We sell furniture and fittings to home bars and small hotels, and customers keep asking for a drinks cabinet in the form of a small oval barrel standing on end, with a door.
We are a cooperage and joinery with sawing, bending, routing, turning, gluing and varnishing. Outside firms do casting, machining, sheet metal, forging, glass, upholstery, plating and stock hardware.

1. Volume: 150 a year, in batches.
2. Size: no more than 500 mm wide, 400 mm deep and 620 mm high, handle included and door shut.
3. Mass: no more than 14 kg empty, so that one person can carry it.
4. Look: a true barrel, with its ends at least 10% narrower than its middle.
5. Bottles: at least five 750 ml bottles stand inside with the door shut. They are 75 to 85 mm across, up to 330 mm tall and 1.3 kg each.
6. Glasses: a set of six shot glasses, each 51 mm across the rim, 36 mm across the foot and 60 mm high, held apart and within reach when the cabinet is open.
7. Top: used for serving, with an edge at least 10 mm high. It takes 200 N anywhere, out to the edge, without damage or tipping.
8. Cleaning: the top and the inside floor wipe clean, with no raised ledge at the wall. At least 50 mm is clear underneath.
9. Door: opens at least 150 degrees. The empty cabinet stands by itself at every door position.
10. Closing: the door stays shut when a full bottle falls against it, yet one hand opens it with no more than 15 N at the fingers. The handle stands a pull or push of 100 N with the cabinet held.
11. Rooms: heated, at 30 to 65% relative humidity. The door never binds, and the gap round it stays under 4 mm.
12. Handling: it gets slid across floors while loaded.

## Design

**What the loads and the rooms ask**

Six full bottles weigh 77 N and the top carries 200 N. With about 110 N of cabinet, the feet see 387 N. One foot takes most when the cabinet rocks on two opposite feet with the 200 N on the rim beyond one of them: 187/2 + 200 × (176 + 128)/(2 × 128) = 331 N.

Between 30 and 65% humidity, oak moves about 3 points of moisture either side of its making condition. Across a 231 mm door of quartered oak that is 231 × 0.0018 × 3 = 1.2 mm. Movement therefore settles the door gap and the fit of the ends. The 100 N on the handle settles the latch.

**A wall that curves both ways**

I take a bilge of 450 × 350 mm and a body 488 mm high, drawn in 33 mm all round at the ends. The oval has two flat arcs of 358 mm radius and two tight ones of 166 mm, so two stave sections make the whole ring.

| Choice | Alternative | Why the alternative loses |
|---|---|---|
| Steam-bent staves, 18 mm | Bent plywood | The girth falls from 1,282 mm at the middle to 1,075 mm at the ends; a sheet bent one way cannot lose that |
| | Staves sawn to the curve | Each needs a plank about 51 mm thick, and the grain runs out at 15° at the ends |
| Opening 246 mm high, between uncut hoops | Opening over 340 mm, for upright bottles | Leaves about 73 mm of wall above and below, 43 mm of it under hoops, and a longer unhooped middle |
| Glass racks on the door | Shelf above the bottles | Its top would be about 350 mm over the floor, level with the opening's head, so the glasses would be hidden |
| Turning latch | Spring or magnet catch | One that yields at 15 N has almost nothing in hand against a 13 N bottle |
| Feet in the bottom head | Feet under the staves | The stave ends are 8 mm thick, too thin for a 20 mm tenon |

The stave edges are planes aimed at the centre of their arc, so hoop pressure closes the joints. The door interrupts the ring, so the staves are also edge glued.

Each hoop is a cone. At the inner hoops the wall leans 8.4°, so driving one 2 mm further takes up 2π × 2 × tan 8.4° = 1.9 mm of girth. About 2 mm is left before the opening. I estimate 3.9 kN of hoop tension if the oak gains 3 points. That puts 3,900/(2 × 12.6) = 155 MPa of shear on the two 4 mm rivets in the lap, which needs a test.

**Ends that can swell**

Each end is a head of three dowelled boards, 18 mm thick. Its 5.8 mm tongue lies unglued in a 6 mm groove, the croze. Along the grain the tongue bottoms in the groove. Across the grain it has 1.5 mm a side to swell.

Both heads lie flat face up, so neither has a raised ledge to wipe round. The tray lies 12 mm below the rim. With 200 N in the middle, the centre board alone sees 200 × 356/4 ÷ (110 × 18²/6) = 3 MPa.

**Getting a 330 mm bottle through a 246 mm opening**

The opening's head is 349 mm above the floor. A bottle of 85 × 330 mm measures 341 mm corner to corner, so once its foot is over the sill and on the floor, its neck swings in under the head. Six bottles stand in two rows of three behind the racks.

The upper rack has 47 mm through holes. A tapered glass hangs there with its rim 16 mm proud, under 22 mm of headroom. The lower rack has wells 40 mm across and 8 mm deep, for the glasses' feet.

**Straight hinge pins on a curved door**

Both pins must share one upright line, but the wall falls away from it. I keep the hinges 108 mm apart, where the wall at their outer ends has dropped only 3 mm. The line lies 3.5 mm outside the bilge, so the knuckles show.

The racks tie the three door staves together. They are glued to the middle stave only and nailed to all three. Their housings have 1.2 mm of play at each end for shrinkage.

**A latch that holds and draws in**

A tee handle, its blade and its spigot are one brass casting. The blade drops behind a hook on the jamb, and a 1 in 10 ramp draws the door to its stop. The hook bears about 24 mm from the pivot. The blade, 7 × 4.5 mm, is most stressed at the boss: 100 × 18/23.6 = 76 MPa, about two thirds of the alloy's yield. The spigot is weaker, 5.95 mm across with a 3 mm bore: without help from the boss it sees 100 × 24/19.4 = 124 MPa, about the yield. Before the pull is tested, the boss's share must be worked out, or the spigot made thicker.

A wave washer pressing with about 50 N keeps the raised lever up. The friction is 50 × 0.2 × 4.5 × 2 = 90 N·mm, or about 4 N on each ball of the tee.

**Pieces and processes at 150 a year**

| Pieces | Material | Process, and what it asks |
|---|---|---|
| Long staves, jambs, door staves | Quartered oak | Steam bent, then routed; one bend radius of 919 mm, plane joints |
| Short staves | Oak | Sawn flat and routed; 4 mm extra thickness for the two curves |
| Head boards, racks, door stop | Oak | Routed from planed boards; grain along the length |
| Feet | Oak | Turned from blocks glued up of two planks, shoulder and tenon in one chucking |
| Hoops, 24 and 19 mm wide | C260 brass, 1.52 mm | Laser cut as curved strips, rolled, riveted to each cask's girth |
| Lever, latch plate, keeper, strap eye | CC754S brass | Investment cast; bore reamed, spigot turned |

I buy the loose-pin hinges, screws, nails, rivets, dowels and washers, and the wall strap with its brass snap hook and wall plate. Almost all the hardware is brass, because oak corrodes steel, which then stains the oak. The exception is the zinc-plated spring washer, which sits greased behind the latch plate.

**Order of assembly**

1. Dowel and glue the heads; sand and varnish them.
2. Lay seven rear staves in a cradle, stand the heads in the croze, and add the remaining staves and the jambs. The door stop is already on the latch jamb.
3. Clamp with working hoops and a gauge in the opening. Fair, sand and varnish.
4. Rivet each brass hoop to its cask's girth, drive it on and nail it. Glue in the feet and screw on the strap eye.
5. Screw the hinge leaves to the jamb. Build the door with its racks, leaves and latch.
6. Hang the door and drop in the pins. With the door shut, slide the keeper up behind the blade and screw it down.

**Check against the brief**

| Need | Verdict |
|---|---|
| 1 Volume | Not shown yet: 150 a year is about three a week, which suits these processes, but the bench hours for each cabinet have to be worked out |
| 2 Size | Met: 450 × 361 × 553 mm, latch included |
| 3 Mass | Met: wall 7.1 + heads 1.8 + hoops 1.3 + the rest 1.0 = 11.2 kg |
| 4 Look | Met: 15% narrower in width, 19% in depth |
| 5 Bottles | Met: six, where five are asked. At the floor, the back row's outer 85 mm bottles centre 72 mm behind the middle, so the front row reaches 85 + 42.5 − 72 = 56 mm in front of it; the upper rack stops at 76 mm |
| 6 Glasses | Met: three hang 3 mm apart and three stand. In wells like the upper holes, 47 mm across and 54 mm from centre to centre, the narrow feet could shift 4.5 mm and the rims touch. The wells are therefore 40 mm across and 57 mm from centre to centre: a 36 mm foot shifts 2 mm at most, and the rims stay 57 − 51 − 2 × 2 = 2 mm apart |
| 7 Top | Edge met, 12 mm. Strength to be tested, with the floor round the feet. Tipping met: 233 N in the worst case |
| 8 Cleaning | Met: flat heads, 65 mm underneath |
| 9 Door | Met: 201° against 150°, and it stands empty at every position: at 90°, the worst, 100 × 118 N·mm holds it against 9 × 171 |
| 10 Closing | To be tested: about 4 N a finger greased, perhaps 10 N dry; the 100 N and the falling bottle also need trials |
| 11 Rooms | To be tested: gap 2 mm, worked range 0.8 to 3.2 mm |
| 12 Sliding | To be tested: 6.7 MPa in the foot tenon at 80 N sideways, and the wide feet's steep edges may catch on a sill; if they do, they must be rounded more and the tipping reckoned again |

Tipping settles the feet. With 22 mm flats, 94 mm either side of the middle and 85 mm to front and back, they would bear out to 105 mm at the sides. Empty, the cabinet would then tip under 110 × 105/(192 − 105) = 133 N at the end of the rim. Straight out from there, the tenon holes would break into the head's bevel, under 3 mm away. So the feet stand 104 mm either side and only 74 mm to front and back, which leaves 8 mm of oak beside the holes. They are 66 mm across the floor and bear out to 137 mm. The worst case is the door swung round to the side, its 9 N centred 118 mm beyond the hinges and so 116 + 118 = 234 mm from the middle: (100 × 137 − 9 × (234 − 137))/(192 − 137) = 233 N. With the door at 90°, the front of the rim takes (100 × 118 − 9 × 171)/35 = 293 N.

A wide foot can load its tenon off centre. Even all 331 N at the foot's edge bend the tenon with only 331 × 33/774 = 14 MPa, where oak stands about 90. The floor round the hole takes the same moment, partly across its grain, and needs a load test.

The open door is also no support. At 90° about 36 N on its edge tips the empty cabinet: (100 × 118 − 9 × 171)/284. So a strap ties the cabinet's back to the wall, and is unhooked for moving. It hooks into a brass eye on the middle back stave, 493 mm up, where the draw of the staves keeps the eye inside the bilge. With 100 N on the door's edge it pulls with (100 × 284 − 100 × 118 + 9 × 171)/493 = 37 N. The strap, its hook and its wall plate go in the box; the fixing needs a pull test at both ends.

design.py (build123d, millimetres) builds the pieces and their assembly, and ends with product, the parts list, where each made piece names the folder of its shop programs. Its other words: bodies: what moves as one, the first standing still; joins: how the copies of a body hold; joints: a tree, each at 0 in the pose drawn; after: joints that move first; holds_by: the pair that keeps a setting, or hand, or load; stops: copies that meet at the end of a range; order: each copy with the way it comes from, and how far; show: about six seconds of the product at work; set: formed after fitting; carries: the load of its use; yearly: how many are made in a year; spec: the ratings, loads, sizes and flows of such a product; turn: leaves its place by turning.

FILE: design.py
"""Oval oak barrel cabinet with brass hoops, a hinged door and turned feet."""
from math import asin, atan, cos, degrees, radians, sin, sqrt

from build123d import *


# Shell: an oval of two flat and two tight arcs. Heights count from the bilge.
WIDTH, DEPTH, HEIGHT, DRAW_IN, FLOOR_GAP = 450, 350, 488, 33, 65
FLAT_ANGLE, FLAT_STAVES, RIM, RECESS = 18, 3, 8, 12  # half of a flat arc, and its staves
SIDE_STAVES, WALL, CROZE = 5, 18, 6
# Heads: tight in the croze along their grain, with room to swell across it
HEAD_T, TONGUE_T, TONGUE_W, HEAD_ROOM, MIDDLE_W = 18, 5.8, 7, 1.5, 110
DOWEL_D, DOWEL_L, DOWEL_PITCH, GLUE_LINE = 6, 30, 120, 0.1
# Hoops
HOOP_T, END_HOOP_W, INNER_HOOP_W, HOOP_PIN_ANGLE = 1.52, 24, 19, 16
HOOP_DRIVE = 2  # an inner hoop may be driven so much further before it reaches the opening
LAP_ANGLE, JOGGLE_R, LAP_GAP, RIVET_ANGLE, RIVET_D, RIVET_HEAD, RIVET_SINK = 8, 60, 0.2, 2, 4, 7, 6
HOOP_PIN_HEAD, RACK_PIN_HEAD = (4, 1.2), (3, 0.5)  # across and high
PIN_D, PIN_HOLE, PIN_STAND, HOOP_PIN_L, RACK_PIN_L = 1.6, 1.8, 0.05, 10, 25
# Door: its sides bow out into the jambs
OPENING_H, DOOR_BOW, DOOR_GAP, DOOR_SWING = 246, 7, 2, 201
UPPER_RACK_Z, LOWER_RACK_Z, RACK_PIN_ANGLES = 95, -22, (-12.5, -7, -4, 4, 7, 12.5)
RACK_L, RACK_W, RACK_T, RACK_CORNER = 172, 76, 12, 20
GLASS_D, GLASS_PITCH, GLASS_Y = 47, 54, 44  # for 1.5 oz shot glasses, 51 at the rim, 36 at the foot and 60 high
WELL_D, WELL_PITCH, WELL_DEPTH = 40, 57, 8  # for the feet of the same glasses
HOUSING_PLAY, HOUSING_DEPTH, HOUSING_W = 1.2, 4, RACK_T + 0.2  # the play at each end lets the door shrink
STOP_ANGLES, STOP_SCREW_ANGLES, STOP_H, STOP_T = (-20, 2), (-15, -7), 20, 10  # from the jamb's joint line
# Loose-pin butt hinges
HINGE_L, HINGE_PITCH, HINGE_OUT, KNUCKLE_D, TIP_D = 40, 108, 3.5, 6, 4
LEAF_W, LEAF_T, LEAF_CORNER, HINGE_SHUT, HINGE_PIN_D, HINGE_SCREW_Y, HINGE_SCREW_PITCH = 18, 1.5, 3, 5, 3, 13, 24
# Turn latch
PLATE_L, PLATE_W, PLATE_T, PLATE_ANGLE, PLATE_EDGE, PLATE_SET = 48, 17, 3.5, 15, 1.5, 10
BOSS_D, BOSS_H, STEM_D, TEE_Z, TEE_L, TEE_D, TEE_NECK, TEE_BALL = 12, 6.5, 7, 19, 24, 8, 4, 6.5
BLADE_L, BLADE_W, BLADE_T, BLADE_Z = 27, 7, 4.5, 1.5
HOOK_W, HOOK_T, HOOK_H, HOOK_Z, HOOK_RAMP = 5, 5, 10, 10.9, 1
BORE_D, BORE_MOUTH, SPIGOT_PLAY, WAVE_GAP = 6, 6.6, 0.05, 0.9
LUG_R, LUG_H, LUG_ANGLE, LATCH_TURN = 4.5, 1.2, 30, 90
PIVOT_DEPTH, POCKET_D, POCKET_DEPTH, SEAT_DEPTH, SEAT_PLAY, PLATE_SCREW_PITCH = 12, 13, 6, 1, 0.4, 34
SMALL_SCREW, STOP_SCREW, PIVOT_SCREW = (2.5, 12), (3, 20), (3, 8)  # diameter and length
WAVE_WASHER, WASHER, PAN_HEAD = (6.4, 11), (3.2, 12, 1), (5.6, 2.4)
# Feet
FOOT_D, FOOT_FLAT, FOOT_X, FOOT_Y = 72, 66, 104, 74
FOOT_NECK, FOOT_COLLAR, COLLAR_H, FOOT_TENON = 30, 36, 7, 20
# Eye for the wall strap, between the upper hoops at the back
EYE_Z, EYE_D, EYE_HOLE, EYE_T, EYE_OUT = 182, 14, 7, 4, 9


def oval_arcs(length, width, angle):
    """Radii of the flat and the tight arcs of a four-centre oval, and their centres' y and x."""
    s, c = sin(radians(angle)), cos(radians(angle))
    between = (length - width) / 2 / (s + c - 1)
    tight = length / 2 - between * s
    return tight + between, tight, between * c, between * s


def sag(z, depth=0):
    """How far inside the bilge the wall lies at height z, at a depth under its face."""
    return BOW_R - sqrt((BOW_R - depth) ** 2 - z**2)


END, SILL = HEIGHT / 2, OPENING_H / 2
BOW_R = (END**2 + DRAW_IN**2) / (2 * DRAW_IN)
FLAT_R, TIGHT_R, FLAT_Y, TIGHT_X = oval_arcs(WIDTH, DEPTH, FLAT_ANGLE)
FLAT_HALF, SIDE_HALF = FLAT_ANGLE / FLAT_STAVES, (90 - FLAT_ANGLE) / SIDE_STAVES
CROZE_Z = END - RECESS
LEDGE_Z = CROZE_Z - CROZE
CROZE_INSET = sag(LEDGE_Z, WALL) - CROZE
END_HOOP, INNER_HOOP, LAP_T = (END - END_HOOP_W / 2, END_HOOP_W), (SILL + HOOP_DRIVE + INNER_HOOP_W / 2, INNER_HOOP_W), 2 * HOOP_T + LAP_GAP
DOOR_END, SEAM_R = SILL - DOOR_GAP, (SILL**2 + DOOR_BOW**2) / (2 * DOOR_BOW)
HINGE_X = DOOR_BOW - SEAM_R + sqrt(SEAM_R**2 - (HINGE_PITCH / 2) ** 2) - DOOR_GAP / 2
PLATE_AT = FLAT_HALF - degrees((PLATE_SET + DOOR_GAP - DOOR_BOW) / FLAT_R)
KEEPER_AT = SIDE_HALF - degrees((PLATE_SET + DOOR_BOW) / TIGHT_R)
FOOT_H, STOP_R = FLOOR_GAP + END - LEDGE_Z - HEAD_T, TIGHT_R - sag(STOP_H / 2, WALL)
SPIGOT_D, SPIGOT_L, LUG_AT = BORE_D - SPIGOT_PLAY, PLATE_T + WAVE_GAP, -90 - LATCH_TURN / 2 - LUG_ANGLE / 2
BASE, TOP = (Align.CENTER, Align.CENTER, Align.MIN), (Align.CENTER, Align.CENTER, Align.MAX)


# Places on a stave, whose origin is its arc's centre and whose face looks along -y
def on_wall(radius, angle, z=0, out=0):
    """A place on the face, or out from it: y up, z outward."""
    return Rot(0, 0, angle) * Pos(0, BOW_R - radius) * Rot(90 - degrees(asin(z / BOW_R))) * Pos(0, 0, BOW_R + out)


def on_joint(radius, angle):
    """Where a joint crosses the bilge: x along the wall, y inward, z up."""
    return Rot(0, 0, angle) * Pos(0, -radius)


def hinges(joint):
    return [joint * Pos(HINGE_X, -HINGE_OUT, z) for z in (HINGE_PITCH / 2, -HINGE_PITCH / 2)]


def leaf_screws(side):
    """On a leaf's back; side 1 is the jamb's leaf, -1 the door's."""
    return [Pos(side * HINGE_SHUT / 2, HINGE_SCREW_Y, z) * Rot(0, -90 * side, 0) for z in (HINGE_SCREW_PITCH / 2, -HINGE_SCREW_PITCH / 2)]


FRONT, BACK = Pos(0, FLAT_Y), Pos(0, -FLAT_Y) * Rot(0, 0, 180)
DOWELS = [Pos(x, side * MIDDLE_W / 2, HEAD_T / 2) * Rot(-90 * side) for side in (1, -1) for x in (-DOWEL_PITCH / 2, DOWEL_PITCH / 2)]
FLAT_TURNS = [Rot(0, 0, 2 * FLAT_HALF * k) for k in (-1, 0, 1)]
HINGE_JOINT, DOOR_JOINT = on_joint(TIGHT_R, -SIDE_HALF), on_joint(FLAT_R, FLAT_HALF)
PLATE_SEAT, KEEPER_SEAT = on_wall(FLAT_R, -PLATE_AT, out=-SEAT_DEPTH), on_wall(TIGHT_R, KEEPER_AT, out=-SEAT_DEPTH)
PLATE_SCREWS = [Pos(0, y) for y in (PLATE_SCREW_PITCH / 2, -PLATE_SCREW_PITCH / 2)]
EYE_SEAT = on_wall(FLAT_R, 0, EYE_Z, -SEAT_DEPTH)
STOP_SEATS = [on_wall(TIGHT_R, SIDE_HALF + a, out=-WALL) * Rot(180) for a in STOP_SCREW_ANGLES]


def rack_pins(z):
    """On the door's face, aimed at the middle of the rack at height z."""
    return [on_wall(FLAT_R, a, z * BOW_R / (BOW_R - WALL)) for a in RACK_PIN_ANGLES]


def door_seats(k):
    """Where the racks' pins enter door stave k, counted from the latch."""
    return [FLAT_TURNS[k].inverse() * at for z in (UPPER_RACK_Z, LOWER_RACK_Z) for at in rack_pins(z)[2 * k:2 * k + 2]]


def housing_ends(k, z):
    """The angles at which the housing of the rack at height z stops, seen from door stave k."""
    half = degrees(asin((RACK_L / 2 + HOUSING_PLAY) / (FLAT_R - sag(z, WALL))))
    return [(1 - k) * 2 * FLAT_HALF + side * half for side in (-1, 1)]


def housing_radius(z):
    return FLAT_R - sag(z, WALL) + HOUSING_DEPTH


def pilot(screw, through):
    """Radius and depth of the pilot hole for a wood screw that passes through so much first."""
    return round(0.7 * screw[0], 1) / 2, screw[1] - through + 1


def oval(length, width, angle=FLAT_ANGLE):
    _, tight, _, x = oval_arcs(length, width, angle)
    x, y = x + tight * sin(radians(angle)), tight * cos(radians(angle))
    with BuildSketch() as outline:
        with BuildLine():
            for s in (1, -1):
                ThreePointArc((s * x, s * y), (0, s * width / 2), (-s * x, s * y))
                ThreePointArc((s * x, -s * y), (s * length / 2, 0), (s * x, s * y))
        make_face()
    return outline.sketch


def head_outline(inset=0):
    return oval(WIDTH - 2 * (CROZE_INSET + inset), DEPTH - 2 * (CROZE_INSET + HEAD_ROOM + inset))


def stave(radius, start, end, low=-END, high=END):
    """The wall between two angles and two heights, with chime and croze."""
    with BuildPart() as part:
        with BuildSketch(Plane.YZ.rotated((0, 0, start))):
            with Locations((BOW_R - radius, 0)):
                Circle(BOW_R)
                Circle(BOW_R - WALL, mode=Mode.SUBTRACT)
            with Locations((0, low)):
                Rectangle(2 * radius, high - low, align=(Align.MAX, Align.MIN), mode=Mode.INTERSECT)
            cut = [(radius, END), (DRAW_IN + RIM, END), (CROZE_INSET + CROZE, CROZE_Z), (CROZE_INSET, CROZE_Z), (CROZE_INSET, LEDGE_Z), (radius, LEDGE_Z)]
            for up in (1, -1):
                Polygon(*[(inset - radius, up * z) for inset, z in cut[::up]], align=None, mode=Mode.SUBTRACT)
        revolve(axis=Axis.Z, revolution_arc=end - start)
    return part.part


def doorway(joint, side, gap=0):
    """What lies on the door's side of its bowed edge; side 1 is the hinge edge."""
    with BuildPart() as part:
        with BuildSketch(Plane(joint * Rot(90))):
            with Locations((side * (DOOR_BOW - SEAM_R), 0)):
                Circle(SEAM_R - gap)
        extrude(amount=DEPTH / 4, both=True)
    return part.part


def plate_outline(play=0):
    return Rot(0, 0, 90) * oval(PLATE_L + 2 * play, PLATE_W + 2 * play, PLATE_ANGLE)


def leaf_outline(side, thickness, play=0):
    """A hinge leaf, or its mortise, from the leaf's back toward the door gap."""
    with BuildPart() as part:
        with BuildSketch(Plane.YZ.offset(side * HINGE_SHUT / 2)) as leaf:
            Rectangle(LEAF_W + play, HINGE_L + 2 * play, align=(Align.MIN, Align.CENTER))
            fillet(leaf.vertices().group_by(Axis.X)[-1], LEAF_CORNER)
        extrude(amount=-side * thickness)
    return part.part


def make_side_stave():
    return stave(TIGHT_R, -SIDE_HALF, SIDE_HALF)


def make_back_stave():
    return stave(FLAT_R, -FLAT_HALF, FLAT_HALF)


def make_strap_stave():
    """The middle back stave, which carries the eye for the wall strap."""
    with BuildPart() as part:
        add(make_back_stave())
        extrude(EYE_SEAT * plate_outline(SEAT_PLAY), PLATE_T, mode=Mode.SUBTRACT)  # a flat seat
        with Locations([EYE_SEAT * at for at in PLATE_SCREWS]):
            Hole(*pilot(SMALL_SCREW, PLATE_T))
    return part.part


def make_short_stave():
    return stave(FLAT_R, -FLAT_HALF, FLAT_HALF, low=SILL)


def make_door_stave(k=1, start=-FLAT_HALF, end=FLAT_HALF):
    with BuildPart() as part:
        add(stave(FLAT_R, start, end, -DOOR_END, DOOR_END))
        for z in (UPPER_RACK_Z, LOWER_RACK_Z):  # stopped housings for the racks
            first, last = housing_ends(k, z)
            with BuildSketch(Plane.YZ.rotated((0, 0, first))):
                with Locations((-housing_radius(z), z)):
                    Rectangle(WALL, HOUSING_W, align=(Align.MIN, Align.CENTER))
            revolve(axis=Axis.Z, revolution_arc=last - first, mode=Mode.SUBTRACT)
        with Locations(door_seats(k)):
            Hole(PIN_HOLE / 2, WALL)
    return part.part


def make_hinge_jamb():
    with BuildPart() as part:
        add(make_side_stave())
        add(doorway(HINGE_JOINT, 1), mode=Mode.SUBTRACT)
        with Locations(hinges(HINGE_JOINT)):
            add(leaf_outline(1, HINGE_SHUT, GLUE_LINE), mode=Mode.SUBTRACT)
            with Locations(leaf_screws(1)):
                Hole(*pilot(SMALL_SCREW, LEAF_T))
    return part.part


def make_hinge_stave():
    with BuildPart() as part:
        add(make_door_stave(2, end=2 * FLAT_HALF))
        add(doorway(DOOR_JOINT, 1, DOOR_GAP), mode=Mode.INTERSECT)
        with Locations(hinges(DOOR_JOINT)):
            add(leaf_outline(-1, HINGE_SHUT, GLUE_LINE), mode=Mode.SUBTRACT)
            with Locations(leaf_screws(-1)):
                Hole(*pilot(SMALL_SCREW, LEAF_T))
    return part.part


def make_latch_jamb():
    with BuildPart() as part:
        add(make_side_stave())
        add(doorway(on_joint(TIGHT_R, SIDE_HALF), -1), mode=Mode.SUBTRACT)
        extrude(KEEPER_SEAT * plate_outline(SEAT_PLAY), PLATE_T, mode=Mode.SUBTRACT)  # a flat seat
        with Locations([KEEPER_SEAT * at for at in PLATE_SCREWS]):
            Hole(*pilot(SMALL_SCREW, PLATE_T))
        with Locations(STOP_SEATS):
            Hole(*pilot(STOP_SCREW, STOP_T))
    return part.part


def make_latch_stave():
    with BuildPart() as part:
        add(make_door_stave(0, start=-2 * FLAT_HALF))
        add(doorway(on_joint(FLAT_R, -FLAT_HALF), -1, DOOR_GAP), mode=Mode.INTERSECT)
        extrude(PLATE_SEAT * plate_outline(SEAT_PLAY), PLATE_T, mode=Mode.SUBTRACT)  # a flat seat
        with Locations(PLATE_SEAT):
            Hole(POCKET_D / 2, POCKET_DEPTH)  # room for the pivot screw
            with Locations(PLATE_SCREWS):
                Hole(*pilot(SMALL_SCREW, PLATE_T))
    return part.part


def head_board(low, high, joints):
    """A strip of a head between two y, with dowel holes at its joints. Its flat face, the upper one in both heads, lies on z = 0."""
    with BuildPart() as part:
        extrude(head_outline(TONGUE_W), HEAD_T)
        chamfer(part.edges().group_by(Axis.Z)[-1], HEAD_T - TONGUE_T)
        extrude(head_outline(), TONGUE_T)
        with Locations((0, (low + high) / 2)):
            Box(WIDTH, high - low, HEAD_T, align=BASE, mode=Mode.INTERSECT)
        with Locations([at for at in DOWELS if at.position.Y in joints]):
            Hole((DOWEL_D + GLUE_LINE) / 2, DOWEL_L / 2 + 1)
    return part.part


def make_top_board():
    return head_board(-MIDDLE_W / 2, MIDDLE_W / 2, (-MIDDLE_W / 2, MIDDLE_W / 2))


def make_top_cant():
    return head_board(MIDDLE_W / 2, DEPTH / 2, (MIDDLE_W / 2,))


def make_floor_cant():
    with BuildPart() as part:
        add(make_top_cant())
        with Locations((FOOT_X, FOOT_Y), (-FOOT_X, FOOT_Y)):
            Hole(FOOT_TENON / 2)
    return part.part


def hoop_course(z):
    """Lean of a hoop at height z, and the radius and angle of each arc of its inner face (angle 0: a straight of that length).
    It starts at the back, and steps up over its own end at a joggle."""
    lean, flat, tight = degrees(asin(z / BOW_R)), FLAT_R - sag(z), TIGHT_R - sag(z)
    lap = flat + (HOOP_T + LAP_GAP) / cos(radians(lean))
    ramp = sqrt((lap - JOGGLE_R) ** 2 - (flat - JOGGLE_R) ** 2)
    joggle, side = degrees(atan(ramp / (flat - JOGGLE_R))), (tight, 2 * (90 - FLAT_ANGLE))
    return lean, [(flat, FLAT_ANGLE + LAP_ANGLE / 2), side, (flat, 2 * FLAT_ANGLE), side, (flat, FLAT_ANGLE - LAP_ANGLE / 2 - joggle), (ramp, 0), (JOGGLE_R, joggle), (lap, LAP_ANGLE)]


def hoop_pins(z):
    """Two in front, and one in each back stave, the middle one through the lap."""
    return [FRONT * on_wall(FLAT_R, a, z, HOOP_T + PIN_STAND) for a in (-HOOP_PIN_ANGLE, HOOP_PIN_ANGLE)] + [
        BACK * turn * on_wall(FLAT_R, 0, z, out + PIN_STAND) for turn, out in zip(FLAT_TURNS, (HOOP_T, LAP_T, HOOP_T))]


def hoop_rivets(z):
    """On the hoop's inner face, looking inward."""
    return [BACK * on_wall(FLAT_R, a, z) * Rot(180) for a in (-RIVET_ANGLE, RIVET_ANGLE)]


def hoop(z, width):
    # the rivets draw the lap shut and the nails are driven home; LAP_GAP and PIN_STAND leave both a little open
    start = Plane(BACK * on_wall(FLAT_R, -LAP_ANGLE / 2, z))
    with BuildPart() as part:
        with BuildLine() as path:
            at, way = start.origin, start.x_dir
            for size, angle in hoop_course(z)[1]:
                run = JernArc(at, way, size, angle) if angle else Line(at, at + way * size)
                at, way = run @ 1, run % 1
        with BuildSketch(Plane(start.origin, start.y_dir, start.x_dir)):
            Rectangle(width, HOOP_T, align=(Align.CENTER, Align.MIN))
        sweep(path=path.wire())
        with Locations(hoop_pins(z)):
            Hole(PIN_HOLE / 2, LAP_T + 1)
        with Locations(hoop_rivets(z)):
            CounterSinkHole((RIVET_D + 0.1) / 2, RIVET_SINK / 2, LAP_T + 1, 90)
    return part.part


def make_end_hoop():
    return hoop(*END_HOOP)


def make_inner_hoop():
    return hoop(*INNER_HOOP)


def glass_places(z, pitch):
    return [(k * pitch, GLASS_Y - FLAT_R + sag(z, WALL), RACK_T / 2) for k in (-1, 0, 1)]


def glass_rack(z, d, pitch, depth):
    """Bored for three glasses; its curved edge lies in the door's housing."""
    with BuildPart() as part:
        with BuildSketch(Plane.XY.offset(-RACK_T / 2)) as board:
            with Locations((0, RACK_W - FLAT_R + sag(z, WALL))):
                Rectangle(RACK_L, 2 * RACK_W, align=(Align.CENTER, Align.MAX))
            fillet(board.vertices().group_by(Axis.Y)[-1], RACK_CORNER)
            Circle(housing_radius(z), mode=Mode.INTERSECT)
        extrude(amount=RACK_T)
        with Locations(glass_places(z, pitch)):
            Hole(d / 2, depth)
    return part.part


def make_upper_rack():
    """Tapered glasses hang in it by their sides, low enough to pass under the door's head."""
    return glass_rack(UPPER_RACK_Z, GLASS_D, GLASS_PITCH, RACK_T)


def make_lower_rack():
    """Glasses stand in its wells, which fit their feet."""
    return glass_rack(LOWER_RACK_Z, WELL_D, WELL_PITCH, WELL_DEPTH)


def make_door_stop():
    with BuildPart() as part:
        with BuildSketch(Plane.YZ.rotated((0, 0, SIDE_HALF + STOP_ANGLES[0]))):
            with Locations((-STOP_R, 0)):
                Rectangle(STOP_T, STOP_H, align=(Align.MIN, Align.CENTER))
        revolve(axis=Axis.Z, revolution_arc=STOP_ANGLES[1] - STOP_ANGLES[0])
        with Locations([at * Pos(0, 0, STOP_T) for at in STOP_SEATS]):
            CounterSinkHole(STOP_SCREW[0] / 2 + 0.1, STOP_SCREW[0] + 0.2, 2 * STOP_T, 90)
    return part.part


def foot_outline():
    """Radius and height from the floor up: a ball, a cove, a collar and the tenon. A second pair is a point on an arc."""
    ball, collar, tenon = FOOT_D / 2, FOOT_COLLAR / 2, (FOOT_TENON - GLUE_LINE) / 2
    centre, under = sqrt(ball**2 - (FOOT_FLAT / 2) ** 2), FOOT_H - COLLAR_H
    top = centre + sqrt(ball**2 - collar**2)
    return [((FOOT_FLAT / 2, 0), None), ((collar, top), (ball, centre)), ((collar, under), (FOOT_NECK / 2, (top + under) / 2)),
            ((collar, FOOT_H), None), ((tenon, FOOT_H), None), ((tenon, FOOT_H + HEAD_T), None), ((0, FOOT_H + HEAD_T), None)]


def make_foot():
    with BuildPart() as part:
        with BuildSketch(Plane.XZ):
            with BuildLine():
                at = (0, 0)
                for to, via in [*foot_outline(), (at, None)]:
                    ThreePointArc(at, via, to) if via else Line(at, to)
                    at = to
            make_face()
        revolve(axis=Axis.Z)
    return part.part

def escutcheon():
    with BuildPart() as part:
        extrude(plate_outline(), PLATE_T)
        fillet(part.edges().group_by(Axis.Z)[-1], PLATE_EDGE)
        with Locations([at * Pos(0, 0, PLATE_T) for at in PLATE_SCREWS]):
            CounterSinkHole(SMALL_SCREW[0] / 2 + 0.1, SMALL_SCREW[0] + 0.1, PLATE_T, 90)
    return part.part


def make_latch_plate():
    with BuildPart() as part:
        add(escutcheon())
        with BuildSketch(Plane.XZ.rotated((0, 0, LUG_AT))):  # the lug that ends the lever's turn both ways
            with Locations((LUG_R, PLATE_T)):
                Rectangle(BOSS_D / 2 - LUG_R, LUG_H, align=(Align.MIN, Align.MIN))
        revolve(axis=Axis.Z, revolution_arc=LUG_ANGLE)
        with Locations((0, 0, PLATE_T)):
            CounterSinkHole(BORE_D / 2, BORE_MOUTH / 2, PLATE_T, 90)
    return part.part


def make_keeper():
    """The blade drops behind the hook, whose round tip leads it in and whose ramp draws the door onto its stop."""
    under = -BLADE_W / 2
    with BuildPart() as part:
        with BuildSketch(Plane.YZ) as hook:
            Polygon((under, 0), (under, HOOK_Z), (0, HOOK_Z), (HOOK_H, HOOK_Z + HOOK_RAMP), (HOOK_H, HOOK_Z + HOOK_T),
                    (under - HOOK_W, HOOK_Z + HOOK_T), (under - HOOK_W, 0), align=None)
            fillet(hook.vertices().group_by(Axis.X)[0].sort_by(Axis.Y)[-1], HOOK_T - HOOK_RAMP)
            fillet(hook.vertices().group_by(Axis.X)[-1], (HOOK_T - HOOK_RAMP) / 2 - 0.2)
        extrude(amount=HOOK_W / 2, both=True)
        fillet(part.faces().filter_by(Axis.X).edges().filter_by(lambda e: e.center().Z > 0), PLATE_EDGE)
        add(escutcheon())
    return part.part

def make_strap_eye():
    """A plate like the latch's, with an eye for the hook of the wall strap."""
    with BuildPart() as part:
        add(escutcheon())
        with BuildSketch(Plane.YZ):
            with Locations((0, EYE_OUT)):
                Circle(EYE_D / 2)
                Circle(EYE_HOLE / 2, mode=Mode.SUBTRACT)
        extrude(amount=EYE_T / 2, both=True)
    return part.part


def make_latch_lever():
    """A tee handle with ball ends, its blade and its spigot in one; z = 0 bears on the plate."""
    ball, tip = TEE_BALL / 2, TEE_L / 2
    with BuildPart() as part:
        with BuildSketch(Plane.XZ):
            with BuildLine():
                Polyline((STEM_D / 2, TEE_Z), (0, TEE_Z), (0, -SPIGOT_L), (SPIGOT_D / 2, -SPIGOT_L), (SPIGOT_D / 2, 0), (BOSS_D / 2, 0), (BOSS_D / 2, BOSS_H))
                ThreePointArc((BOSS_D / 2, BOSS_H), (STEM_D / 2, (BOSS_H + TEE_Z) * 0.6), (STEM_D / 2, TEE_Z))
            make_face()
        revolve(axis=Axis.Z)
        with BuildSketch(Plane.XY.offset(TEE_Z)):
            with BuildLine():
                ThreePointArc((ball - tip, TEE_NECK / 2), (0, TEE_D / 2), (tip - ball, TEE_NECK / 2))
                Polyline((tip - ball, TEE_NECK / 2), (tip, TEE_NECK / 2), (tip, 0), (-tip, 0), (-tip, TEE_NECK / 2), (ball - tip, TEE_NECK / 2))
            make_face()
            with Locations((tip, 0), (-tip, 0)):
                Circle(ball)
            split(bisect_by=Plane.XZ, keep=Keep.BOTTOM)
        revolve(axis=Axis((0, 0, TEE_Z), (1, 0, 0)))
        with BuildSketch(Plane.XY.offset(BLADE_Z)) as blade:
            Rectangle(BLADE_L, BLADE_W, align=(Align.MAX, Align.CENTER))
            fillet(blade.vertices().group_by(Axis.X)[0], BLADE_W / 3)
        extrude(amount=BLADE_T)
        with BuildSketch(Plane.XZ.rotated((0, 0, LUG_AT))):  # a notch under the boss for the plate's lug
            with Locations((BORE_MOUTH / 2, 0)):
                Rectangle(BOSS_D / 2, BLADE_Z, align=(Align.MIN, Align.MIN))
        revolve(axis=Axis.Z, revolution_arc=LUG_ANGLE + LATCH_TURN, mode=Mode.SUBTRACT)
        with Locations(Pos(0, 0, -SPIGOT_L) * Rot(180)):
            Hole(PIVOT_SCREW[0] / 2, PIVOT_DEPTH)
    return part.part


# Bought parts
def leaf(side, knuckles):
    """One half of a hinge, with every second of its five knuckles."""
    step = HINGE_L / 5
    with BuildPart() as part:
        add(leaf_outline(side, LEAF_T))
        with Locations([(0, 0, k * step) for k in range(-2, 3) if k not in knuckles]):
            Cylinder(KNUCKLE_D / 2 + 0.3, step + 0.1, mode=Mode.SUBTRACT)
        with Locations([(0, 0, k * step) for k in knuckles]):
            Cylinder(KNUCKLE_D / 2, step - 0.1)
        Hole((HINGE_PIN_D + 0.05) / 2)
        with Locations([at * Pos(0, 0, LEAF_T) for at in leaf_screws(side)]):
            CounterSinkHole(SMALL_SCREW[0] / 2 + 0.1, SMALL_SCREW[0], LEAF_T, 90)
    return part.part


def make_hinge_pin():
    with BuildPart() as part:
        Cylinder(HINGE_PIN_D / 2, HINGE_L, align=TOP)
        Cylinder(TIP_D / 2, TIP_D - 1, align=BASE)
        fillet(part.edges().sort_by(Axis.Z)[-1], TIP_D / 2 - 0.2)
    return part.part


def make_screw(d, length):
    with BuildPart() as part:
        with BuildSketch(Plane.XZ):
            Polygon((0, 0), (0, -length), (0.1, -length), (d / 2, 1.2 * d - length), (d / 2, -d / 2), (d, 0), align=None)
        revolve(axis=Axis.Z)
        Box(2 * d, d / 5, d / 4, align=TOP, mode=Mode.SUBTRACT)
    return part.part


def domed(d, length, head, height):
    """A shank below z = 0 under a domed head."""
    with BuildPart() as part:
        with BuildSketch(Plane.XZ):
            with BuildLine():
                Polyline((0, height), (0, -length), (d / 2, -length), (d / 2, 0), (head / 2, 0))
                TangentArc((0, height), (head / 2, 0), tangent=(1, 0))
            make_face()
        revolve(axis=Axis.Z)
    return part.part


def make_rivet():
    """As set: flush inside the hoop at z = 0, domed outside."""
    with BuildPart() as part:
        add(Pos(0, 0, -LAP_T) * Rot(180) * domed(RIVET_D, LAP_T, RIVET_HEAD, RIVET_D / 2))
        Cone(RIVET_D / 2, RIVET_SINK / 2, (RIVET_SINK - RIVET_D) / 2, align=TOP)
    return part.part


def make_washer(bore, outside, thickness):
    with BuildPart() as part:
        Cylinder(outside / 2, thickness, align=BASE)
        Hole(bore / 2)
    return part.part


def make_pivot_screw():
    with BuildPart() as part:
        Cylinder(PAN_HEAD[0] / 2, PAN_HEAD[1], align=BASE)
        fillet(part.edges().sort_by(Axis.Z)[-1], 1)
        Cylinder(PIVOT_SCREW[0] / 2, PIVOT_SCREW[1], align=TOP)
    return part.part


# Where the pieces stand
BILGE, FLIP, TURN = Pos(0, 0, FLOOR_GAP + END), Rot(0, 180, 0), Rot(0, 0, 180)
ENDS = [BILGE, BILGE * FLIP]
FLOOR, LID = (BILGE * Pos(0, 0, z) * FLIP for z in (-LEDGE_Z, LEDGE_Z + TONGUE_T))
SIDES = [BILGE * half * Pos(TIGHT_X, 0) * Rot(0, 0, FLAT_ANGLE + (2 * k + 1) * SIDE_HALF) for half in (Pos(), TURN) for k in range(SIDE_STAVES)]
BACKS, DOORS = ([BILGE * arc * turn for turn in FLAT_TURNS] for arc in (BACK, FRONT))
SHORTS = [end * FRONT * turn for end in ENDS for turn in FLAT_TURNS]
HINGES, PLATE, KEEPER = hinges(SIDES[0] * HINGE_JOINT), DOORS[0] * PLATE_SEAT, SIDES[-1] * KEEPER_SEAT
LEVER = PLATE * Pos(0, 0, PLATE_T)
HOOP_PINS = [end * at for z, _ in (INNER_HOOP, END_HOOP) for end in ENDS for at in hoop_pins(z)]
RIVETS = [end * at for z, _ in (INNER_HOOP, END_HOOP) for end in ENDS for at in hoop_rivets(z)]
RACK_PINS = [DOORS[1] * at for z in (UPPER_RACK_Z, LOWER_RACK_Z) for at in rack_pins(z)]
HINGE_SCREWS = [hinge * at * Pos(0, 0, LEAF_T) for side in (1, -1) for hinge in HINGES for at in leaf_screws(side)]
LATCH_SCREWS = [plate * at * Pos(0, 0, PLATE_T) for plate in (PLATE, KEEPER) for at in PLATE_SCREWS]
STOP_SCREWS = [SIDES[-1] * at * Pos(0, 0, STOP_T) for at in STOP_SEATS]
EYE = BACKS[1] * EYE_SEAT
EYE_SCREWS = [EYE * at * Pos(0, 0, PLATE_T) for at in PLATE_SCREWS]

if __name__ == "__main__":
    side_stave, back_stave, short_stave = make_side_stave(), make_back_stave(), make_short_stave()
    board, top_cant, floor_cant = make_top_board(), make_top_cant(), make_floor_cant()
    end_hoop, inner_hoop, foot, rivet = make_end_hoop(), make_inner_hoop(), make_foot(), make_rivet()
    hoop_pin, rack_pin = domed(PIN_D, HOOP_PIN_L, *HOOP_PIN_HEAD), domed(PIN_D, RACK_PIN_L, *RACK_PIN_HEAD)
    jamb_leaf, door_leaf, hinge_pin = leaf(1, (-2, 0, 2)), leaf(-1, (-1, 1)), make_hinge_pin()
    dowel, small_screw, stop_screw = Cylinder(DOWEL_D / 2, DOWEL_L), make_screw(*SMALL_SCREW), make_screw(*STOP_SCREW)
    assembly = Compound(children=[
        FLOOR * board,  # Floor board-1
        *[FLOOR * half * floor_cant for half in (Pos(), TURN)],  # Floor cant
        LID * board,  # Top board-1
        *[LID * half * top_cant for half in (Pos(), TURN)],  # Top cant
        *[head * at * dowel for head in (FLOOR, LID) for at in DOWELS],  # Dowel
        *[Pos(x, y) * foot for x in (-FOOT_X, FOOT_X) for y in (-FOOT_Y, FOOT_Y)],  # Foot
        *[at * back_stave for at in BACKS[::2]],  # Back stave
        BACKS[1] * make_strap_stave(),  # Strap stave-1
        *[at * side_stave for at in SIDES[1:-1]],  # Side stave
        SIDES[0] * make_hinge_jamb(),  # Hinge jamb-1
        SIDES[-1] * make_latch_jamb(),  # Latch jamb-1
        *[at * short_stave for at in SHORTS],  # Short stave
        *[end * inner_hoop for end in ENDS],  # Inner hoop
        *[end * end_hoop for end in ENDS],  # End hoop
        *[at * rivet for at in RIVETS],  # Rivet
        *[at * hoop_pin for at in HOOP_PINS],  # Hoop pin
        SIDES[-1] * make_door_stop(),  # Door stop-1
        *[at * stop_screw for at in STOP_SCREWS],  # Stop screw
        DOORS[0] * make_latch_stave(),  # Latch stave-1
        DOORS[1] * make_door_stave(),  # Door stave-1
        DOORS[2] * make_hinge_stave(),  # Hinge stave-1
        DOORS[1] * Pos(0, 0, UPPER_RACK_Z) * make_upper_rack(),  # Upper rack-1
        DOORS[1] * Pos(0, 0, LOWER_RACK_Z) * make_lower_rack(),  # Lower rack-1
        *[at * rack_pin for at in RACK_PINS],  # Rack pin
        *[at * jamb_leaf for at in HINGES],  # Jamb leaf
        *[at * door_leaf for at in HINGES],  # Door leaf
        *[at * Pos(0, 0, HINGE_L / 2) * hinge_pin for at in HINGES],  # Hinge pin
        *[at * small_screw for at in HINGE_SCREWS],  # Hinge screw
        PLATE * make_latch_plate(),  # Latch plate-1
        LEVER * make_latch_lever(),  # Latch lever-1
        PLATE * Rot(180) * make_washer(*WAVE_WASHER, WAVE_GAP),  # Wave washer-1
        *[PLATE * Pos(0, 0, -WAVE_GAP - k * WASHER[2]) * Rot(180) * make_washer(*WASHER) for k in (0, 1)],  # Washer
        PLATE * Pos(0, 0, -WAVE_GAP - 2 * WASHER[2]) * Rot(180) * make_pivot_screw(),  # Pivot screw-1
        KEEPER * make_keeper(),  # Keeper-1
        *[at * small_screw for at in LATCH_SCREWS],  # Latch screw
        EYE * make_strap_eye(),  # Strap eye-1
        *[at * small_screw for at in EYE_SCREWS],  # Eye screw
    ])


def copies(name, first, last=None):
    return [f"{name}-{k}" for k in range(first, (last or first) + 1)]


def put(name, place, travel=40, way=(0, 0, 1)):
    """A step of assembly: the copy comes along one of its place's own axes."""
    return {"put": [name], "from": list((place * Pos(way)).position - place.position), "travel": travel}


def drive(name, places, first=1):
    return [put(copy, at) for copy, at in zip(copies(name, first, first + len(places) - 1), places)]


def head_steps(name, place, first):
    """A head is dowelled, glued, sanded and varnished aside, then stood in the croze."""
    steps = [{"put": [f"{name} board-1"]}, *drive("Dowel", [place * at for at in DOWELS], first),
             put(f"{name} cant-1", place, way=(0, 1, 0)), put(f"{name} cant-2", place, way=(0, -1, 0))]
    return [{"group": f"{name} head", "steps": steps}, put(f"@{name} head", place, DEPTH / 2, OUT)]


OUT, UP, DOWN = (0, -1, 0), (0, 0, 1), (0, 0, -1)
RING = ["Hinge jamb-1", *copies("Side stave", 1, 4), "Back stave-1", "Strap stave-1", "Back stave-2", *copies("Side stave", 5, 8), "Latch jamb-1"]
RING_AT = dict(zip(RING, SIDES[:SIDE_STAVES] + BACKS + SIDES[SIDE_STAVES:]))
HEADER, SILL_ROW, DOOR_STAVES = copies("Short stave", 1, 3), copies("Short stave", 4, 6), ["Latch stave-1", "Door stave-1", "Hinge stave-1"]
GLUED = [RING, ["Latch jamb-1", *HEADER, "Hinge jamb-1"], ["Hinge jamb-1", *SILL_ROW, "Latch jamb-1"], DOOR_STAVES, ["Door stop-1", "Latch jamb-1"],
         *[[f"{head} cant-1", f"{head} board-1", f"{head} cant-2"] for head in ("Floor", "Top")],
         ["Upper rack-1", "Door stave-1", "Lower rack-1"],  # to the middle stave only, so that the door can swell to both sides
         *[[f"{head} board-1", f"Dowel-{first + k}", f"{head} cant-{k // 2 + 1}"] for head, first in (("Floor", 1), ("Top", 5)) for k in range(4)],
         *[[f"Foot-{k}", f"Floor cant-{k % 2 + 1}"] for k in range(1, 5)]]
OAK = ["Floor cant", "Top board", "Top cant", "Foot", "Back stave", "Strap stave", "Side stave", "Hinge jamb", "Latch jamb",
       "Short stave", "Door stop", "Latch stave", "Door stave", "Hinge stave", "Upper rack", "Lower rack"]
MADE = [(OAK, "oak", "mahogany"), (["Inner hoop", "End hoop"], "brass C260", "brass"),
        (["Latch plate", "Latch lever", "Keeper", "Strap eye"], "brass CC754S", "brass")]
BRASS = {"material": "brass", "finish": "brass"}
HINGE = "loose-pin brass butt hinge 40 x 36"

product = {
    "name": "Oval oak barrel cabinet",
    "yearly": 150,
    "pieces": {
        **{name: {"folder": name.lower().replace(" ", "_"), "material": material, "finish": finish} for names, material, finish in MADE for name in names},
        "Floor board": {"folder": "top_board", "material": "oak", "finish": "mahogany"},
        "Dowel": {"bought": "beech dowel 6 x 30", "material": "beech", "finish": "beech"},
        "Rivet": {"bought": "solid brass rivet 4 x 8, countersunk 90 degrees", "set": True, **BRASS},
        "Hoop pin": {"bought": f"brass nail, round head, {PIN_D} x {HOOP_PIN_L}", **BRASS},
        "Rack pin": {"bought": f"brass nail, round head, {PIN_D} x {RACK_PIN_L}", **BRASS},
        "Jamb leaf": {"bought": HINGE + ", three-knuckle leaf", **BRASS},
        "Door leaf": {"bought": HINGE + ", two-knuckle leaf", **BRASS},
        "Hinge pin": {"bought": HINGE + ", pin", **BRASS},
        "Hinge screw": {"bought": "WOOD 2.5x12", **BRASS},
        "Latch screw": {"bought": "WOOD 2.5x12", **BRASS},
        "Eye screw": {"bought": "WOOD 2.5x12", **BRASS},
        "Stop screw": {"bought": "WOOD 3x20", **BRASS},
        "Wave washer": {"bought": "wave washer, curved spring washer DIN 137 A M6, 6.4 x 11 x 0.5", "material": "spring steel", "finish": "zinc steel"},
        "Washer": {"bought": "mudguard washer M3, 3.2 x 12 x 1", **BRASS},
        "Pivot screw": {"bought": "ISO7045 M3x8", **BRASS},
    },
    "bodies": {
        "cask": ["Floor board-1"],
        "door": ["Latch stave-1", "Door stave-1", "Hinge stave-1", "Upper rack-1", "Lower rack-1", *copies("Rack pin", 1, 12), *copies("Door leaf", 1, 2),
                 *copies("Hinge screw", 5, 8), "Latch plate-1", "Wave washer-1", *copies("Latch screw", 1, 2)],
        "lever": ["Latch lever-1", "Washer-1", "Washer-2", "Pivot screw-1"],
    },
    # the heads lie unglued in the croze
    # the hoops are driven tight on the taper, but drawn just touching
    "joins": [*[[a, b, "glue"] for row in GLUED for a, b in zip(row, row[1:])],
              ["Pivot screw-1", "Latch lever-1", "glue"],  # thread locker
              *[[f"Hinge pin-{k}", f"Jamb leaf-{k}", "rests"] for k in (1, 2)]],
    "joints": [
        {"name": "door", "type": "hinge", "on": "cask", "moves": "door", "at": list(HINGES[0].position), "axis": UP, "range": [0, DOOR_SWING],
         "after": {"latch": LATCH_TURN}, "holds_by": "hand"},
        {"name": "latch", "type": "hinge", "on": "door", "moves": "lever", "at": list(LEVER.position), "axis": list(-Plane(LEVER).z_dir), "range": [0, LATCH_TURN],
         "holds_by": ["Wave washer-1", "Washer-1"]},
    ],
    "stops": [
        {"joint": "door", "at": 0, "between": ["Latch stave-1", "Door stop-1"]},
        {"joint": "door", "at": DOOR_SWING, "between": ["Hinge stave-1", "Hinge jamb-1"]},
        {"joint": "latch", "at": 0, "between": ["Latch lever-1", "Latch plate-1"]},
        {"joint": "latch", "at": LATCH_TURN, "between": ["Latch lever-1", "Latch plate-1"]},
    ],
    "order": [
        # the cask is glued lying on its back: seven staves in an oval cradle, both heads on edge in their croze, the other staves on the heads
        {"put": ["Strap stave-1"]}, *[put(name, RING_AT[name], way=(side, 0, 0)) for side, row in ((-1, RING[5:2:-1]), (1, RING[7:10])) for name in row],
        *head_steps("Floor", FLOOR, 1), *head_steps("Top", LID, 5),
        *[put(name, RING_AT[name], way=OUT) for name in RING[2::-1] + RING[10:-1]],
        {"group": "jamb", "steps": [{"put": ["Latch jamb-1"]}, put("Door stop-1", STOP_SCREWS[0]), *drive("Stop screw", STOP_SCREWS)]},
        put("@jamb", SIDES[-1], 80, OUT),
        *[put(name, at, way=OUT) for name, at in zip(HEADER + SILL_ROW, SHORTS)],
        # working hoops clamp it, with a gauge in the opening, until the glue has set; then it is faired, sanded to 180 grit and varnished as a whole
        # each brass hoop is tried on its own cask, drilled through the lap at that girth, riveted and driven tight
        # where it seats, the nails' pilots are drilled through its holes; they are not drawn
        *[step for k, name in enumerate(copies("Inner hoop", 1, 2) + copies("End hoop", 1, 2)) for step in (
            {"group": f"hoop {k + 1}", "steps": [{"put": [name]}, *drive("Rivet", RIVETS[2 * k:2 * k + 2], 2 * k + 1)]}, put(f"@hoop {k + 1}", ENDS[k % 2], 200))],
        *drive("Hoop pin", HOOP_PINS), {"put": copies("Foot", 1, 4), "from": DOWN, "travel": 40},
        put("Strap eye-1", EYE), *drive("Eye screw", EYE_SCREWS),  # the strap itself goes in the box
        *[put(name, HINGES[0], way=(-1, 0, 0)) for name in copies("Jamb leaf", 1, 2)], *drive("Hinge screw", HINGE_SCREWS[:4]),
        {"group": "door", "steps": [
            {"put": ["Door stave-1"]}, put("Latch stave-1", DOORS[0], way=(-1, 0, 0)), put("Hinge stave-1", DOORS[2], way=(1, 0, 0)),  # then sanded and varnished
            {"put": ["Upper rack-1", "Lower rack-1"], "from": [0, 1, 0], "travel": 40}, *drive("Rack pin", RACK_PINS),
            *[put(name, HINGES[0], way=(1, 0, 0)) for name in copies("Door leaf", 1, 2)], *drive("Hinge screw", HINGE_SCREWS[4:], 5),
            # the spigot and the wave washer are greased
            {"group": "latch", "steps": [{"put": ["Latch plate-1"]}, put("Latch lever-1", PLATE), *[put(name, PLATE, way=DOWN) for name in ("Wave washer-1", "Washer-1", "Washer-2", "Pivot screw-1")]]},
            put("@latch", PLATE), *drive("Latch screw", LATCH_SCREWS[:2])]},
        {**put("@door", HINGES[0], way=OUT), "turn": {"at": list(HINGES[0].position), "axis": UP, "angle": 90}},
        {"put": copies("Hinge pin", 1, 2), "from": UP, "travel": HINGE_L + 5},
        # the keeper is slid up behind the blade of the shut door, and drops into its seat
        {"put": ["Keeper-1"], "path": [list(Plane(KEEPER).z_dir * (SEAT_DEPTH + 0.1)), [0, 0, -PLATE_L]]}, *drive("Latch screw", LATCH_SCREWS[2:], 3),
    ],
    "show": [{"move": {"latch": LATCH_TURN}, "seconds": 0.8}, {"move": {"door": 120}, "seconds": 1.8}, {"move": {"door": 125}, "seconds": 0.8},
             {"move": {"door": 0}, "seconds": 1.8}, {"move": {"latch": 0}, "seconds": 0.8}],
    "carries": [{"on": ["Top board-1"], "newtons": 200}, {"on": ["Floor board-1"], "newtons": 80}, *[{"on": [f"{name} rack-1"], "newtons": 10} for name in ("Upper", "Lower")]],
    "spec": {"size": [WIDTH, None, FLOOR_GAP + HEIGHT], "grams": 11200, "loads": [{"on": "Latch lever-1", "newtons": 100, "way": OUT}]},
}
